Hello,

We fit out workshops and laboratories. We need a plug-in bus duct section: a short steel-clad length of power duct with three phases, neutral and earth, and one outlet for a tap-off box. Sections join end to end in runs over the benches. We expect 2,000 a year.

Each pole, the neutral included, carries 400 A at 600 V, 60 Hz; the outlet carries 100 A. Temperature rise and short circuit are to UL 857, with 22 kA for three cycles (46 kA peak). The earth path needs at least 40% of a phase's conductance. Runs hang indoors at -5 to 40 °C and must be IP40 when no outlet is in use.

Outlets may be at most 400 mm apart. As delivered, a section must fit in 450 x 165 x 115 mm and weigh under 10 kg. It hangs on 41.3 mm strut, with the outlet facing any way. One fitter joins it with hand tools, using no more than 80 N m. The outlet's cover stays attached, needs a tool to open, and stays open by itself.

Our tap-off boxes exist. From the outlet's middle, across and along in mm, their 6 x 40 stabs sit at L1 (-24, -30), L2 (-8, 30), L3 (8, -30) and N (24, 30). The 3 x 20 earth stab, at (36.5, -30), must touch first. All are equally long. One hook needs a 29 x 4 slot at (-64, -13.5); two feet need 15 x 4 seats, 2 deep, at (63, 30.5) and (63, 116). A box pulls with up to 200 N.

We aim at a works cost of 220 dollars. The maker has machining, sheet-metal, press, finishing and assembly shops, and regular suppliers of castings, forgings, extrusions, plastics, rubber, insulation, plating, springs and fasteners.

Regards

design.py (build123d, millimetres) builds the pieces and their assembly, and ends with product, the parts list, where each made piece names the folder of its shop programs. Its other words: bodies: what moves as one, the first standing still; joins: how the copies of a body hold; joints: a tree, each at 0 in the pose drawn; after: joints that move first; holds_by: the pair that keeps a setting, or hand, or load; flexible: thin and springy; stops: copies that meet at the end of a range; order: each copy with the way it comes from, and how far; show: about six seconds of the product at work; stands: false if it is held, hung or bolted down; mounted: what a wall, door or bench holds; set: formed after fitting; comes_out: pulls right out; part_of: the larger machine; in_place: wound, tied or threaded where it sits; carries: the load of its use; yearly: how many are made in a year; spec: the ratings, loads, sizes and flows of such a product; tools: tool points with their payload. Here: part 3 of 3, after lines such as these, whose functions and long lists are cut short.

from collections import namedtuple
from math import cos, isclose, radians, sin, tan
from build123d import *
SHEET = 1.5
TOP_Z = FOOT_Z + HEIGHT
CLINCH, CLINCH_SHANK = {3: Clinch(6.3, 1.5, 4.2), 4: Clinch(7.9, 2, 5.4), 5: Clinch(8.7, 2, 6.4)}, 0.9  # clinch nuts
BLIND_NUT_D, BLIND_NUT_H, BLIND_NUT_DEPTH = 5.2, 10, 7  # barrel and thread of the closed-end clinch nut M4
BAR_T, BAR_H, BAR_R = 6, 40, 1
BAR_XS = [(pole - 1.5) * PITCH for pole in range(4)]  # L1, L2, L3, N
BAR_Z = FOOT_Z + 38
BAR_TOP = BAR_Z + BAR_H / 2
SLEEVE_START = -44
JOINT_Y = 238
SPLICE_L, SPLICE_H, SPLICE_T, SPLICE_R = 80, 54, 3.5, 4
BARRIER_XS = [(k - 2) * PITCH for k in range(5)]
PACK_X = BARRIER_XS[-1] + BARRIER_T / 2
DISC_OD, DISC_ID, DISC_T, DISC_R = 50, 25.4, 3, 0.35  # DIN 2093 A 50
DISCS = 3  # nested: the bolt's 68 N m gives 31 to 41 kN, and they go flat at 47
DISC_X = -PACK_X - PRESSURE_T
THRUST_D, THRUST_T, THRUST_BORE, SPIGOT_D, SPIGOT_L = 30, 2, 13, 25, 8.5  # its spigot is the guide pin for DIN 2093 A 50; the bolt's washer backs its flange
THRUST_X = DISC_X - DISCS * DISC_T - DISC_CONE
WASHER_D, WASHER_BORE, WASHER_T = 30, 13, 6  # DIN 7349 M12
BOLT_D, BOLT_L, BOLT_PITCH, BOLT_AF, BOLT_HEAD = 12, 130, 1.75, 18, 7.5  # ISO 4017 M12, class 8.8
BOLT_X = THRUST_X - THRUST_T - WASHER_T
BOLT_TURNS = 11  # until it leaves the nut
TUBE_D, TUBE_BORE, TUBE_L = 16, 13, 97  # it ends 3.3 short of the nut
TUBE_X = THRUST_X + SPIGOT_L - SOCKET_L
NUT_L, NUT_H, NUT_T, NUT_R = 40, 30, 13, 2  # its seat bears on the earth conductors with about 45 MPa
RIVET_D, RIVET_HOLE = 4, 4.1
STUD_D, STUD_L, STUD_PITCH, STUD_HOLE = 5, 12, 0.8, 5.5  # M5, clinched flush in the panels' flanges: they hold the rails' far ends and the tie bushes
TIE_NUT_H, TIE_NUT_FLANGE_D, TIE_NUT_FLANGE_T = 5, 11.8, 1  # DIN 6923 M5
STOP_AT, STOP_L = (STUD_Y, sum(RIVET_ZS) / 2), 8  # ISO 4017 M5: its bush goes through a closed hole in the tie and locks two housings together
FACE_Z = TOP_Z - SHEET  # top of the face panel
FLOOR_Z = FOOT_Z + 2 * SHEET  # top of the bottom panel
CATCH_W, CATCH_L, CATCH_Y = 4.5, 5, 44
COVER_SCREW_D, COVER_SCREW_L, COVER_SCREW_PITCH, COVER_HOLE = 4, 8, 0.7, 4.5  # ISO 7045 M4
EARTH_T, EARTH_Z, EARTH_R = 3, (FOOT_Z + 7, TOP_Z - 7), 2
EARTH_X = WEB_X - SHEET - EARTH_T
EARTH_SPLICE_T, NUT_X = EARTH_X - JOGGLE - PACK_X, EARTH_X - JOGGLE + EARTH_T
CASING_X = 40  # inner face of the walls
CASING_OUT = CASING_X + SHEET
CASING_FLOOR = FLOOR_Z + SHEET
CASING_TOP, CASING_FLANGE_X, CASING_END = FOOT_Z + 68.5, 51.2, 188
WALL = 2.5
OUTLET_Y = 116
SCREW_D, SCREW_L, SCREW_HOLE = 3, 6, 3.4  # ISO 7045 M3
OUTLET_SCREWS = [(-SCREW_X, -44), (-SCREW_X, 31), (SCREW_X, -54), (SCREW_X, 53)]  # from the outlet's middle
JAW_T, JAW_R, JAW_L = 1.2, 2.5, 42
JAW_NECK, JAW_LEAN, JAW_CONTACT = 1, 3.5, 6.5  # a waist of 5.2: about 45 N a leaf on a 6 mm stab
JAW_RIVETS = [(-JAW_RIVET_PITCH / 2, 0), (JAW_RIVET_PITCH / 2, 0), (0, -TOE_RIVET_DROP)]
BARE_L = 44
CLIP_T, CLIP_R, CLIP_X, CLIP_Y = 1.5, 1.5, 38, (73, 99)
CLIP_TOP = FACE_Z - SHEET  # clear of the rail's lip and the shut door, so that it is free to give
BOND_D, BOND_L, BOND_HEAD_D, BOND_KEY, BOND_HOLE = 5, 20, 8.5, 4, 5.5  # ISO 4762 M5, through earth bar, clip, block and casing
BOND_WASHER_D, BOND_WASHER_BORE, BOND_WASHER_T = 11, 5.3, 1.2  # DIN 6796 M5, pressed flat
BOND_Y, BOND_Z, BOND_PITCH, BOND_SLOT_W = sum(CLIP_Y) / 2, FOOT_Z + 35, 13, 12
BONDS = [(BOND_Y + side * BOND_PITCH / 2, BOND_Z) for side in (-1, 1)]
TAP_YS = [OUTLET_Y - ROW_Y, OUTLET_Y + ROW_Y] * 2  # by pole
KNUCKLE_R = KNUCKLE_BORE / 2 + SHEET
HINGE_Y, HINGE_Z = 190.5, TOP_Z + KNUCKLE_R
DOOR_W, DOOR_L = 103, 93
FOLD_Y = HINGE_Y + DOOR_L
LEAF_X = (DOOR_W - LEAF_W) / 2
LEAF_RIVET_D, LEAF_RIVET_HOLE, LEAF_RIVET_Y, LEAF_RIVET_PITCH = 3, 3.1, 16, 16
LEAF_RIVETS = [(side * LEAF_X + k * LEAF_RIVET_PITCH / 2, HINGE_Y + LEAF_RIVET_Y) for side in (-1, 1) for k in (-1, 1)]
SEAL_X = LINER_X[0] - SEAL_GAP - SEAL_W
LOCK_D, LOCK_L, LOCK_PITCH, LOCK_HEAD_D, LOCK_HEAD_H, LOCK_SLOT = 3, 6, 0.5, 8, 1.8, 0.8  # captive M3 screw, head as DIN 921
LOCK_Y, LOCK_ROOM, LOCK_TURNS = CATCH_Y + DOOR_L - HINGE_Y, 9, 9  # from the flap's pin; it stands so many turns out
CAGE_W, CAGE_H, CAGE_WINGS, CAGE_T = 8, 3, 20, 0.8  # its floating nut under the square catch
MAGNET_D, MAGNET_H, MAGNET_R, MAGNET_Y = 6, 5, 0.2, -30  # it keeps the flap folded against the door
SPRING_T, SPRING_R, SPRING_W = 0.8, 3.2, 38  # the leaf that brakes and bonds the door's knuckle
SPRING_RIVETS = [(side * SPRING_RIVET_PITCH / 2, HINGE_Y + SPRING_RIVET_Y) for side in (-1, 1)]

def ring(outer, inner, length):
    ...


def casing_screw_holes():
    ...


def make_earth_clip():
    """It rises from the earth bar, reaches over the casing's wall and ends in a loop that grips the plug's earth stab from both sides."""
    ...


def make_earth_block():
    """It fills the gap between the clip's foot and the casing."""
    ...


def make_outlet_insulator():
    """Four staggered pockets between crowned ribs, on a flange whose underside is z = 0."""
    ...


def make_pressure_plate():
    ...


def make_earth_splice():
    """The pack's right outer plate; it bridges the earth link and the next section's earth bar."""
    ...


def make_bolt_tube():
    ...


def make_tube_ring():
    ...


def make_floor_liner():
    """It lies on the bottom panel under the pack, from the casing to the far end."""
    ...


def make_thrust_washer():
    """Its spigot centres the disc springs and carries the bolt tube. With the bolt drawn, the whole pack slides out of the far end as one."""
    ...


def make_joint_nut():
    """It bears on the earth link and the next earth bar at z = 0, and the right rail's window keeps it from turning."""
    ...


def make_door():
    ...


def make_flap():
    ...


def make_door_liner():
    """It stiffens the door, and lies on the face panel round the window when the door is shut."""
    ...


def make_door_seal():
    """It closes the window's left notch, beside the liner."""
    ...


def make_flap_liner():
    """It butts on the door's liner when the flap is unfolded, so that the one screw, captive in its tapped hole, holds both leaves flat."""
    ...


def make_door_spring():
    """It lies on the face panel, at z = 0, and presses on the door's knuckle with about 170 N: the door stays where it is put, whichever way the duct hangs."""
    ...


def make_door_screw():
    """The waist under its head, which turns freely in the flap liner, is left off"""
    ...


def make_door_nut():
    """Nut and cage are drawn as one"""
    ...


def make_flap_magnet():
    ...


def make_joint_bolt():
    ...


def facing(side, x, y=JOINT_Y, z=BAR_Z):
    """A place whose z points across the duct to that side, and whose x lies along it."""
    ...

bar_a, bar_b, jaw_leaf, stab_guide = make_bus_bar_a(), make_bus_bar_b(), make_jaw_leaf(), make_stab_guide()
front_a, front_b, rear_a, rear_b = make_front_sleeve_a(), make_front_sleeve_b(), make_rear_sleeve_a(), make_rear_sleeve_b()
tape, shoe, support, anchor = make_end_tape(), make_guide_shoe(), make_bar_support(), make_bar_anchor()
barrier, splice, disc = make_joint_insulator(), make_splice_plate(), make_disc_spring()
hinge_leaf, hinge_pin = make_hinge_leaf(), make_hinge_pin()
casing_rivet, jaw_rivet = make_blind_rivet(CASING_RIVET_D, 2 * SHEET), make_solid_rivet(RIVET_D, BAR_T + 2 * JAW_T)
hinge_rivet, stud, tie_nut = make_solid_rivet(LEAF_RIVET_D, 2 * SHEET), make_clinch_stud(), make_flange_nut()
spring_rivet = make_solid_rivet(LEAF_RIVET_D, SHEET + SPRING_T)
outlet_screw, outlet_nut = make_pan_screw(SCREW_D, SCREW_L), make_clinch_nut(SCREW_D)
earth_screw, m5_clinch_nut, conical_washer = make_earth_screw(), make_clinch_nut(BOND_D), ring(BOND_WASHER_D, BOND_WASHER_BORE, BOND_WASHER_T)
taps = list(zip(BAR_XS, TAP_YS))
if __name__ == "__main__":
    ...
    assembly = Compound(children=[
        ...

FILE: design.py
        *[Location((0, OUTLET_Y, CASING_FLOOR), (0, 0, turn)) * anchor for turn in (0, 180)],  # Bar anchor
        *[Location((x, 0, BAR_Z)) * bar_a for x in BAR_XS[0::2]],  # Bus bar A
        *[Location((x, 0, BAR_Z)) * bar_b for x in BAR_XS[1::2]],  # Bus bar B
        *[Location((x, SLEEVE_START, BAR_Z)) * front_a for x in BAR_XS[0::2]],  # Front sleeve A
        *[Location((x, SLEEVE_START, BAR_Z)) * front_b for x in BAR_XS[1::2]],  # Front sleeve B
        *[Location((x, SLEEVE_START, BAR_Z)) * tape for x in BAR_XS],  # End tape
        *[Location((x, y + BARE_L / 2, BAR_Z)) * rear_a for x, y in taps[0::2]],  # Rear sleeve A
        *[Location((x, y + BARE_L / 2, BAR_Z)) * rear_b for x, y in taps[1::2]],  # Rear sleeve B
        *[Location((x, y, BAR_TOP), (0, 0, turn)) * jaw_leaf for x, y in taps for turn in (180, 0)],  # Jaw leaf
        *[Location((x, y, BAR_TOP)) * stab_guide for x, y in taps],  # Stab guide
        *[facing(1, x + BAR_T / 2 + JAW_T, tap_y + y, BAR_Z + z) * jaw_rivet for x, tap_y in taps for y, z in JAW_RIVETS],  # Jaw rivet
        Location((0, OUTLET_Y, CASING_TOP)) * make_outlet_insulator(),  # Outlet insulator-1
        *[Location((x, OUTLET_Y + y, CASING_TOP + WALL)) * outlet_screw for x, y in OUTLET_SCREWS],  # Outlet screw

        *[Location((x, y, CASING_TOP - SHEET), (180, 0, 0)) * outlet_nut for x, y in casing_screw_holes()],  # Outlet nut
        Location() * make_earth_clip(),  # Earth clip-1
        facing(1, CASING_OUT, BOND_Y, BOND_Z) * make_earth_block(),  # Earth block-1
        *[facing(-1, CASING_X, y, z) * m5_clinch_nut for y, z in BONDS],  # Earth nut
        *[facing(1, EARTH_X + EARTH_T, y, z) * conical_washer for y, z in BONDS],  # Earth washer
        *[facing(1, EARTH_X + EARTH_T + BOND_WASHER_T, y, z) * earth_screw for y, z in BONDS],  # Earth screw
        Location((0, CASING_END, FLOOR_Z)) * make_floor_liner(),  # Floor liner-1
        *[facing(1, x) * barrier for x in BARRIER_XS],  # Joint insulator
        *[facing(1, x + face) * splice for x in BAR_XS for face in (-BAR_T / 2 - SPLICE_T, BAR_T / 2)],  # Splice plate
        facing(-1, -PACK_X) * make_pressure_plate(),  # Pressure plate-1
        facing(1, PACK_X) * make_earth_splice(),  # Earth splice-1
        facing(1, TUBE_X) * make_bolt_tube(),  # Bolt tube-1
        facing(-1, TUBE_X + TUBE_L) * make_tube_ring(),  # Tube ring-1
        *[facing(-1, DISC_X - k * DISC_T) * disc for k in range(DISCS)],  # Disc spring
        facing(-1, THRUST_X) * make_thrust_washer(),  # Thrust washer-1
        facing(-1, THRUST_X - THRUST_T) * ring(WASHER_D, WASHER_BORE, WASHER_T),  # Bolt washer-1
        facing(1, NUT_X) * make_joint_nut(),  # Joint nut-1
        facing(-1, BOLT_X) * make_joint_bolt(),  # Joint bolt-1
        *[Location((side * LEAF_X, HINGE_Y, HINGE_Z)) * hinge_leaf for side in (-1, 1)],  # Hinge leaf
        *[Location((x, y, TOP_Z)) * hinge_rivet for x, y in LEAF_RIVETS],  # Hinge rivet
        Location((0, HINGE_Y, FACE_Z)) * make_door_spring(),  # Door spring-1
        *[Location((x, y, FACE_Z + SPRING_T)) * spring_rivet for x, y in SPRING_RIVETS],  # Spring rivet
        Location((0, CATCH_Y, FACE_Z - SHEET), (180, 0, 0)) * make_door_nut(),  # Door nut-1
        *[facing(1, -DOOR_W / 2, y, HINGE_Z) * hinge_pin for y in (HINGE_Y, FOLD_Y)],  # Hinge pin
        Location((0, HINGE_Y, HINGE_Z)) * make_door(),  # Door-1
        Location((0, HINGE_Y, HINGE_Z + KNUCKLE_R)) * make_door_liner(),  # Door liner-1
        Location((SEAL_X, HINGE_Y, HINGE_Z + KNUCKLE_R)) * make_door_seal(),  # Door seal-1
        Location((0, FOLD_Y, HINGE_Z)) * make_flap(),  # Flap-1
        Location((0, FOLD_Y, FACE_Z)) * make_flap_liner(),  # Flap liner-1
        Location((0, FOLD_Y + MAGNET_Y, TOP_Z + SHEET)) * make_flap_magnet(),  # Flap magnet-1
        Location((0, FOLD_Y + LOCK_Y, TOP_Z + LOCK_TURNS * LOCK_PITCH)) * make_door_screw(),  # Door screw-1
    ])


UP, DOWN, LEFT, RIGHT, NEAR, FAR = [0, 0, 1], [0, 0, -1], [-1, 0, 0], [1, 0, 0], [0, -1, 0], [0, 1, 0]
GALVANISED = {"material": "galvanised steel DX51D", "finish": "zinc steel"}
TEMPERED = {"material": "alloy steel 42CrMo4", "finish": "zinc steel"}
PLATED_COPPER = {"material": "copper ETP", "finish": "#cfc6b4 silver"}
BLACK_PBT = {"material": "PBT-GF30 V0", "finish": "black plastic"}
TINNED_ALUMINIUM = {"material": "aluminium 6101-T6", "finish": "tin"}
GLASS_EPOXY = {"material": "G10 laminate", "finish": "#9aa66b plastic"}
EPDM = {"material": "rubber EPDM", "finish": "black rubber"}
CONICAL_WASHER = {"bought": f"conical washer {BOND_WASHER_BORE} x {BOND_WASHER_D} x {BOND_WASHER_T}, DIN 6796", "material": "spring steel", "finish": "zinc steel", "grams": 0.7}
POLYESTER = {"material": "insulation winding", "finish": "#7d705c plastic"}  # polyester film, class 130 C


def copies(name, count, first=1):
    return [f"{name}-{first + k}" for k in range(count)]


def put(names, way, travel):
    return {"put": [names] if isinstance(names, str) else names, "from": way, "travel": travel}


def blind_rivet(size, grips, grams):
    return {"bought": f"steel blind rivet {size}, dome, zinc steel, grip {grips}", "material": "mild steel", "finish": "zinc steel", "grams": grams, "set": True}


def pole_copy(name, pole):
    """Poles 0 and 2 take the pieces A, poles 1 and 3 the pieces B."""
    return f"{name} {'AB'[pole % 2]}-{pole // 2 + 1}"


def pole_steps(pole):
    return [{"group": f"pole {pole + 1}", "steps": [
        {"put": [pole_copy("Bus bar", pole)]},
        put(f"Stab guide-{pole + 1}", UP, 20),
        put(f"Jaw leaf-{2 * pole + 1}", LEFT, 20),
        put(f"Jaw leaf-{2 * pole + 2}", RIGHT, 20),
        put(copies("Jaw rivet", len(JAW_RIVETS), len(JAW_RIVETS) * pole + 1), RIGHT, 20),  # set cold, when all are plated: no bath or heat follows
        put(pole_copy("Front sleeve", pole), NEAR, 210),
        put(pole_copy("Rear sleeve", pole), FAR, 125)]},
        put(f"@pole {pole + 1}", FAR if pole % 2 else NEAR, 310)]


def rail_steps(name, n, outside, inside):
    """A rail goes on with its stop nut and rubber; then its three bushes are clamped to it."""
    return [{"group": name.lower(), "steps": [{"put": [f"{name}-1"]}, put(f"Stop nut-{n}", inside, 10), put([f"Rail filler-{n}", f"Rail plug-{n}"], inside, 25)]},
            put(f"@{name.lower()}", outside, 30),
            put(copies("Tie bush", 3, 3 * n - 2), outside, 15), put(copies("Tie nut", 2, 2 * n - 1), outside, 15),
            put(f"Stop washer-{n}", outside, 15), put(f"Stop screw-{n}", outside, 20)]


PACK_STACK = [*reversed(copies("Disc spring", DISCS)), "Pressure plate-1", "Joint insulator-1",
              *[name for pole in range(4) for name in (*copies("Splice plate", 2, 2 * pole + 1), f"Joint insulator-{pole + 2}")], "Earth splice-1", "Tube ring-1"]

# Supply: 600 V, 400 A, three phases and neutral, from the section before. It enters at the blades and leaves by the
# splice plates; each pair of jaw leaves taps up to 100 A. Earth runs through the earth bar, the earth link and the earth splice;
# the earth clip and the casing are bolted to the bar. Metal that touches closes every path: there are no wires.
# The door is bonded through its spring and its screw. The feeder's breaker protects the bars, and the plug box's own the tap.
# The earth bar ties each housing to the joint before it. The bars gain 0.2 on the housing when hot: the pack floats with them, the
# earth link's loop gives, and the next ties run on their bushes. No contact slips.
product = {
    "name": "Steel-clad plug-in bus duct section, 400 A",
    "yearly": 2000,
    "part_of": "busway run",
    "stands": False,
    "mounted": ["Left rail-1", "Right rail-1"],  # each section hangs with both rails clamped to strut hangers
    "pieces": {
        "Bottom panel": {"folder": "bottom_panel", **GALVANISED},
        "Face panel": {"folder": "face_panel", **GALVANISED},
        "Left rail": {"folder": "left_rail", **GALVANISED},
        "Right rail": {"folder": "right_rail", **GALVANISED},
        "Left tie": {"folder": "left_tie", **GALVANISED},
        "Right tie": {"folder": "right_tie", **GALVANISED},
        "Top cover": {"folder": "top_cover", **GALVANISED},
        "Bottom cover": {"folder": "bottom_cover", **GALVANISED},
        "Rail filler": {"folder": "rail_filler", **EPDM},
        "Rail plug": {"folder": "rail_plug", **EPDM},
        "Tie bush": {"folder": "tie_bush", "material": "cold-heading steel C10C", "finish": "zinc steel"},
        "Earth bar": {"folder": "earth_bar", **TINNED_ALUMINIUM},
        "Earth link": {"folder": "earth_link", "material": "laminated busbar copper", "finish": "tin"},
        "Slot gasket": {"folder": "slot_gasket", "material": "foam", "finish": "#b3b6ba plastic"},
        "Earth block": {"folder": "earth_block", **TINNED_ALUMINIUM},
        "Earth casing": {"folder": "earth_casing", "material": "aluminium 5052-H32", "finish": "tin"},
        "Earth clip": {"folder": "earth_clip", "material": "copper CuCr1Zr", "finish": "tin"},  # age-hardened strip, as sold
        "Guide shoe": {"folder": "guide_shoe", **BLACK_PBT, "set": True},
        "End spacer": {"folder": "end_spacer", **BLACK_PBT},
        "Spacer cap": {"folder": "spacer_cap", **BLACK_PBT},
        "Bar support": {"folder": "bar_support", "material": "SMC", "finish": "black plastic"},
        "Bar anchor": {"folder": "bar_anchor", **BLACK_PBT},
        "Outlet insulator": {"folder": "outlet_insulator", **BLACK_PBT},
        "Bus bar A": {"folder": "bus_bar_a", **PLATED_COPPER},
        "Bus bar B": {"folder": "bus_bar_b", **PLATED_COPPER},
        "Front sleeve A": {"folder": "front_sleeve_a", **POLYESTER},
        "Front sleeve B": {"folder": "front_sleeve_b", **POLYESTER},
        "Rear sleeve A": {"folder": "rear_sleeve_a", **POLYESTER},
        "Rear sleeve B": {"folder": "rear_sleeve_b", **POLYESTER},
        "End tape": {"folder": "end_tape", **POLYESTER},
        "Jaw leaf": {"folder": "jaw_leaf", "material": "beryllium copper", "finish": "#aaa698 silver"},  # mill-hardened C17200 TM04 strip
        "Stab guide": {"folder": "stab_guide", "material": "brass C260", "finish": "#8c7f60 brass"},
        "Joint insulator": {"folder": "joint_insulator", "material": "BMC", "finish": "#8a2f24 plastic"},
        "Splice plate": {"folder": "splice_plate", **PLATED_COPPER},
        "Pressure plate": {"folder": "pressure_plate", **TEMPERED},
        "Earth splice": {"folder": "earth_splice", **TINNED_ALUMINIUM},
        "Bolt tube": {"folder": "bolt_tube", **GLASS_EPOXY},
        "Tube ring": {"folder": "tube_ring", **GLASS_EPOXY},
        "Floor liner": {"folder": "floor_liner", "material": "GPO-3 laminate", "finish": "#8a2f24 plastic"},
        "Thrust washer": {"folder": "thrust_washer", **TEMPERED},
        "Joint nut": {"folder": "joint_nut", **TEMPERED,
                      "threads": [{"male": False, "d": BOLT_D, "pitch": BOLT_PITCH, "from": [0, 0, 0], "to": [0, 0, NUT_T]}]},
        "Hinge leaf": {"folder": "hinge_leaf", **GALVANISED},
        "Hinge pin": {"folder": "hinge_pin", "material": "stainless steel 304", "finish": "stainless steel"},
        "Door": {"folder": "door", **GALVANISED},
        "Flap": {"folder": "flap", **GALVANISED},
        "Door liner": {"folder": "door_liner", **GALVANISED},
        "Flap liner": {"folder": "flap_liner", **GALVANISED,
                       "threads": [{"male": False, "d": LOCK_D, "pitch": LOCK_PITCH, "from": [0, LOCK_Y, 0], "to": [0, LOCK_Y, SHEET]}]},
        "Door seal": {"folder": "door_seal", "material": "foam", "finish": "#b3b6ba plastic"},  # soft open-cell polyurethane
        "Door spring": {"folder": "door_spring", "material": "stainless spring steel 301", "finish": "stainless steel", "flexible": True},
        "Left rail rivet": blind_rivet("4 x 8", "2.5 to 4.5", 1.3),
        "Left tie rivet": blind_rivet("4 x 10", "4.5 to 6.5", 1.5),
        "Right rail rivet": blind_rivet("4 x 10", "4.5 to 6.5", 1.5),
        "Far rail rivet": blind_rivet("4 x 8", "2.5 to 4.5", 1.3),
        "Right tie rivet": blind_rivet("4 x 12", "6.5 to 8.5", 1.7),
        "Casing rivet": blind_rivet("3.2 x 8", "3 to 5", 0.8),
        "Jaw rivet": {"bought": f"RIVET {RIVET_D}x{BAR_T + 2 * JAW_T:g}", "material": "copper", "finish": "#aaa698 silver"},
        "Hinge rivet": {"bought": f"RIVET {LEAF_RIVET_D}x{2 * SHEET:g}"},
        "Spring rivet": {"bought": f"RIVET {LEAF_RIVET_D}x{SHEET + SPRING_T:g}"},
        "Flap magnet": {"bought": f"MAGNET {MAGNET_D}x{MAGNET_H}"},  # grade N35SH, for 150 C
        "Door screw": {"bought": f"captive panel screw M{LOCK_D} x {LOCK_L}, slotted pan head, A2", "material": "stainless steel 304", "finish": "stainless steel", "grams": 1,
                       "threads": [{"male": True, "d": LOCK_D, "pitch": LOCK_PITCH, "from": [0, 0, 0], "to": [0, 0, -LOCK_L]}]},
        "Door nut": {"bought": f"floating weld-on cage nut M{LOCK_D}, A2", "material": "stainless steel 304", "finish": "stainless steel", "grams": 1.9,
                     "threads": [{"male": False, "d": LOCK_D, "pitch": LOCK_PITCH, "from": [0, 0, 0], "to": [0, 0, CAGE_H]}]},
        "Earth screw": {"bought": f"ISO4762 M{BOND_D}x{BOND_L}", "finish": "zinc steel"},
        "Earth washer": CONICAL_WASHER,
        "Earth nut": {"bought": f"CLINCH M{BOND_D}"},
        "Link stud": {"bought": f"STUD M{STUD_D}x{STUD_L}"},
        "Link washer": CONICAL_WASHER,
        "Link nut": {"bought": f"ISO4032 M{STUD_D}"},
        "Cover screw": {"bought": f"ISO7045 M{COVER_SCREW_D}x{COVER_SCREW_L}"},
        "Cover nut": {"bought": f"CLINCH M{COVER_SCREW_D}"},
        "Stow nut": {"bought": f"closed-end self-clinching nut M{COVER_SCREW_D}, zinc plated", "material": "steel, class 8", "finish": "zinc steel", "grams": 1.5,
                     "threads": [{"male": False, "d": COVER_SCREW_D, "pitch": COVER_SCREW_PITCH, "from": [0, 0, -CLINCH_SHANK], "to": [0, 0, BLIND_NUT_DEPTH]}]},
        "Outlet screw": {"bought": f"ISO7045 M{SCREW_D}x{SCREW_L}"},  # with a locking patch on its thread
        "Outlet nut": {"bought": f"CLINCH M{SCREW_D}"},
        "Tie stud": {"bought": f"STUD M{STUD_D}x{STUD_L}"},
        # Tightened on their bushes for good at the works, with 4 N m
        "Tie nut": {"bought": f"serrated flange nut M{STUD_D}, class 8, zinc plated, DIN 6923", "material": "steel, class 8", "finish": "zinc steel", "grams": 2.1,
                    "threads": [{"male": False, "d": STUD_D, "pitch": STUD_PITCH, "from": [0, 0, 0], "to": [0, 0, TIE_NUT_H]}]},
        # Taken out on site with washer and bush, and put back through the next section's tie, with 4 N m
        "Stop screw": {"bought": f"ISO4017 M{STUD_D}x{STOP_L}", "finish": "zinc steel"},
        "Stop washer": CONICAL_WASHER,
        "Stop nut": {"bought": f"CLINCH M{STUD_D}"},
        "Joint bolt": {"bought": f"ISO4017 M{BOLT_D}x{BOLT_L}"},
        "Bolt washer": {"bought": f"thick washer {WASHER_BORE} x {WASHER_D} x {WASHER_T}, DIN 7349", "material": "steel C45", "finish": "zinc steel", "grams": 27},
        "Disc spring": {"bought": "joint disc spring 50 x 25.4 x 3, free height 4.1, 11700 N as clamped to 3.3", "material": "spring steel 51CrV4", "finish": "phosphated, dark grey", "grams": 34.3},
    },
    "bodies": {
        "housing": ["Bottom panel-1"],
        "door": ["Door-1", "Door liner-1", "Door seal-1"],
        "flap": ["Flap-1", "Flap liner-1", "Flap magnet-1", "Hinge pin-2"],
        "door screw": ["Door screw-1"],
        "bolt": ["Joint bolt-1"],
    },
    "joins": [
        *[[shoe_copy, "Earth casing-1", "stake"] for shoe_copy in copies("Guide shoe", 2)],
        *[[nut_copy, "Earth casing-1", "press"] for nut_copy in copies("Outlet nut", 4) + copies("Earth nut", 2)],
        *[[clinched, "Bottom panel-1", "press"] for clinched in copies("Tie stud", 2) + copies("Cover nut", 2) + copies("Stow nut", 2)],
        *[[clinched, "Face panel-1", "press"] for clinched in copies("Tie stud", 2, 3) + copies("Cover nut", 2, 3)],
        ["Stop nut-1", "Left rail-1", "press"], ["Stop nut-2", "Right rail-1", "press"],
        *[[clinched, "Earth bar-1", "press"] for clinched in copies("Link stud", 4)],
        *[[f"{rubber}-{n}", rail, "glue"] for n, rail in ((1, "Left rail-1"), (2, "Right rail-1")) for rubber in ("Rail filler", "Rail plug")],  # contact adhesive
        *[[pole_copy(film, pole), pole_copy("Bus bar", pole), "glue"] for pole in range(4) for film in ("Front sleeve", "Rear sleeve")],  # slid on loose, then shrunk and bonded by heat
        *[[f"End tape-{pole + 1}", pole_copy("Front sleeve", pole), "glue"] for pole in range(4)],  # self-adhesive
        ["Bolt tube-1", "Thrust washer-1", "glue"], ["Tube ring-1", "Bolt tube-1", "glue"], ["Flap magnet-1", "Flap-1", "glue"],  # epoxy
        *[[f"Splice plate-{n}", f"Joint insulator-{n // 2 + 1}", "glue"] for n in range(1, 9)],  # silicone along the ledges keeps the empty slots open
        ["Floor liner-1", "Bottom panel-1", "glue"],  # transfer tape
        ["Hinge pin-1", "Hinge leaf-1", "press"], ["Hinge pin-2", "Flap-1", "press"],
        ["Door liner-1", "Door-1", "weld"], ["Flap liner-1", "Flap-1", "weld"], ["Door nut-1", "Face panel-1", "weld"],  # spot welds
        ["Door seal-1", "Door-1", "glue"], ["Slot gasket-1", "Earth bar-1", "glue"],  # self-adhesive
    ],
    "joints": [
        {"name": "door", "type": "hinge", "on": "housing", "moves": "door", "at": [0, HINGE_Y, HINGE_Z], "axis": RIGHT, "range": [0, 180],
         "holds_by": ["Door spring-1", "Door-1"]},
        {"name": "flap", "type": "hinge", "on": "door", "moves": "flap", "at": [0, FOLD_Y, HINGE_Z], "axis": RIGHT, "range": [0, 180],
         "after": {"door": 180}, "holds_by": ["Flap magnet-1", "Door-1"]},
        {"name": "door screw", "type": "screw", "on": "flap", "moves": "door screw", "at": [0, FOLD_Y + LOCK_Y, TOP_Z], "axis": DOWN,
         "pitch": LOCK_PITCH, "range": [0, 360 * LOCK_TURNS], "after": {"door": 180, "flap": 180}},
        {"name": "joint bolt", "type": "screw", "on": "housing", "moves": "bolt", "at": [BOLT_X, JOINT_Y, BAR_Z], "axis": LEFT,
         "pitch": BOLT_PITCH, "range": [0, 360 * BOLT_TURNS], "comes_out": True},
    ],
    "stops": [
        {"joint": "door", "at": 0, "between": ["Flap liner-1", "Face panel-1"]},
        {"joint": "door", "at": 180, "between": ["Door liner-1", "Face panel-1"]},
        {"joint": "flap", "at": 0, "between": ["Flap magnet-1", "Door-1"]},
        {"joint": "flap", "at": 180, "between": ["Flap liner-1", "Door liner-1"]},
        {"joint": "door screw", "at": 360 * LOCK_TURNS, "between": ["Door screw-1", "Flap liner-1"]},
        {"joint": "joint bolt", "at": 0, "between": ["Joint bolt-1", "Bolt washer-1"]},
    ],
    "order": [
        {"put": ["Earth casing-1"]},
        put(copies("Outlet nut", 4), DOWN, 10), put(copies("Earth nut", 2), LEFT, 10),
        put("Guide shoe-1", LEFT, 15), put("Guide shoe-2", RIGHT, 15),
        {"group": "bottom", "steps": [{"put": ["Bottom panel-1"]}, put("Tie stud-1", RIGHT, 15), put("Tie stud-2", LEFT, 15), put(copies("Cover nut", 2) + copies("Stow nut", 2), UP, 10)]},
        put("@bottom", DOWN, 40), put(copies("Casing rivet", 4), DOWN, 20),
        put(["End spacer-1", *copies("Bar anchor", 2), "Floor liner-1"], UP, 80),
        {"group": "bars", "steps": [
            {"put": ["Bar support-2"]}, *[step for pole in (0, 2, 1, 3) for step in pole_steps(pole)],
            put("Bar support-1", NEAR, 140), put("Bar support-3", FAR, 60), {"put": copies("End tape", 4), "in_place": "wound"}]},
        put("@bars", UP, 80),
        put(["Spacer cap-1", "Outlet insulator-1"], UP, 40),
        put(copies("Outlet screw", 4), UP, 25),
        {"group": "earth", "steps": [
            {"put": ["Earth bar-1"]}, put(copies("Link stud", 4), RIGHT, 15), put("Earth link-1", LEFT, 15),
            put(copies("Link washer", 4), LEFT, 15), put(copies("Link nut", 4), LEFT, 15)]},
        put("@earth", NEAR, 330), put("Earth block-1", UP, 55), put("Earth clip-1", UP, 55),
        put(copies("Earth washer", 2), RIGHT, 15), put(copies("Earth screw", 2), RIGHT, 30), put("Slot gasket-1", RIGHT, 15),
        {"group": "face", "steps": [
            {"put": ["Face panel-1"]}, put("Door nut-1", DOWN, 10), put(copies("Cover nut", 2, 3), DOWN, 10), put("Tie stud-3", RIGHT, 15), put("Tie stud-4", LEFT, 15),
            put([*copies("Hinge leaf", 2), "Door spring-1"], UP, 20), put(copies("Hinge rivet", 4) + copies("Spring rivet", 2), UP, 20)]},
        put("@face", UP, 50),
        put("Joint nut-1", RIGHT, 30),
        *rail_steps("Left rail", 1, LEFT, RIGHT), *rail_steps("Right rail", 2, RIGHT, LEFT),
        put(copies("Left rail rivet", 4), LEFT, 30), put(copies("Right rail rivet", 2) + copies("Far rail rivet", 2), RIGHT, 30),
        put("Left tie-1", LEFT, 30), put("Right tie-1", RIGHT, 30),
        put(copies("Left tie rivet", 4), LEFT, 30), put(copies("Right tie rivet", 4), RIGHT, 30),
        {"group": "joint pack", "steps": [{"put": ["Thrust washer-1"]}, put("Bolt tube-1", RIGHT, 20), *[put(name, RIGHT, 100) for name in PACK_STACK]]},
        put("@joint pack", FAR, 110),
        put("Bolt washer-1", LEFT, 25),
        put("Joint bolt-1", LEFT, 150),  # finger-tight; the disc springs are drawn as torqued on site, with the next blades in
        # Once pinned, the leaves lie unfolded in a jig, where the liners are butted and welded and the magnet is bonded
        {"group": "door", "steps": [
            {"put": ["Flap-1"]}, put("Flap liner-1", DOWN, 20), put("Door screw-1", UP, 20),
            put("Door-1", UP, 20), put("Hinge pin-2", LEFT, 110), put("Door liner-1", UP, 20), put("Door seal-1", UP, 20), put("Flap magnet-1", LEFT, 60)]},
        put("@door", UP, 30),
        put("Hinge pin-1", LEFT, 125),  # a clamp holds the door down on its spring
        put("Top cover-1", DOWN, 20), put("Bottom cover-1", DOWN, 20), put(copies("Cover screw", 4), DOWN, 20),
    ],
    "show": [
        {"move": {"door": 180}, "seconds": 1.1},
        {"move": {"flap": 180}, "seconds": 0.8},
        {"move": {"door screw": 360 * LOCK_TURNS}, "seconds": 0.6},
        {"move": {"joint bolt": 360}, "seconds": 0.6},
        {"move": {"joint bolt": 0}, "seconds": 0.6},
        {"move": {"door screw": 0}, "seconds": 0.6},
        {"move": {"flap": 0}, "seconds": 0.8},
        {"move": {"door": 0}, "seconds": 1.1},
    ],
    "carries": [{"on": ["Left rail-1", "Right rail-1"], "newtons": 200}],  # a 100 A plug box
    "spec": {
        "size": [398, 146, 100],  # 92 high without the stowed covers
        "grams": 8000,
        "volts": 600, "amps": 400, "hz": 60, "ka": 22, "bil_kv": 6, "watts_lost": 20, "cooling": "AN",
        "ip": 40,  # in a run, with the joint covers on and the door screwed shut; the run's last section takes an end closure
        "loads": [{"joint": "joint bolt", "newton_metres": 68},  # only when seated
                  # What a plug's stabs press on the contacts; each jaw's other side takes as much the other way
                  {"on": "Jaw leaf-1", "newtons": 100, "way": LEFT, "at": [BAR_XS[0] - BAR_T / 2, TAP_YS[0], BAR_TOP + JAW_NECK + JAW_CONTACT]},
                  {"on": "Earth clip-1", "newtons": 60, "way": RIGHT, "at": [CLIP_X, sum(CLIP_Y) / 2, CLIP_TOP - CLIP_R - CLIP_T]}],
        "mates": [*[[pole_copy("Bus bar", pole), "busway blade 40x6"] for pole in range(4)], ["Splice plate-1", "busway joint 40x6"],
                  ["Earth bar-1", "busway earth fork 21"], ["Jaw leaf-1", "plug-in jaw 6x40"], ["Earth clip-1", "plug-in earth stab 3x20"]],
        # The section leaves its run lengthwise, once both joints' bolts are slack, their stop screws are out and the next section is drawn back
        "swap": {"pull": FAR, "grip": "Left rail-1", "release": "joint bolt", "live": False, "tools": True},
    },
}
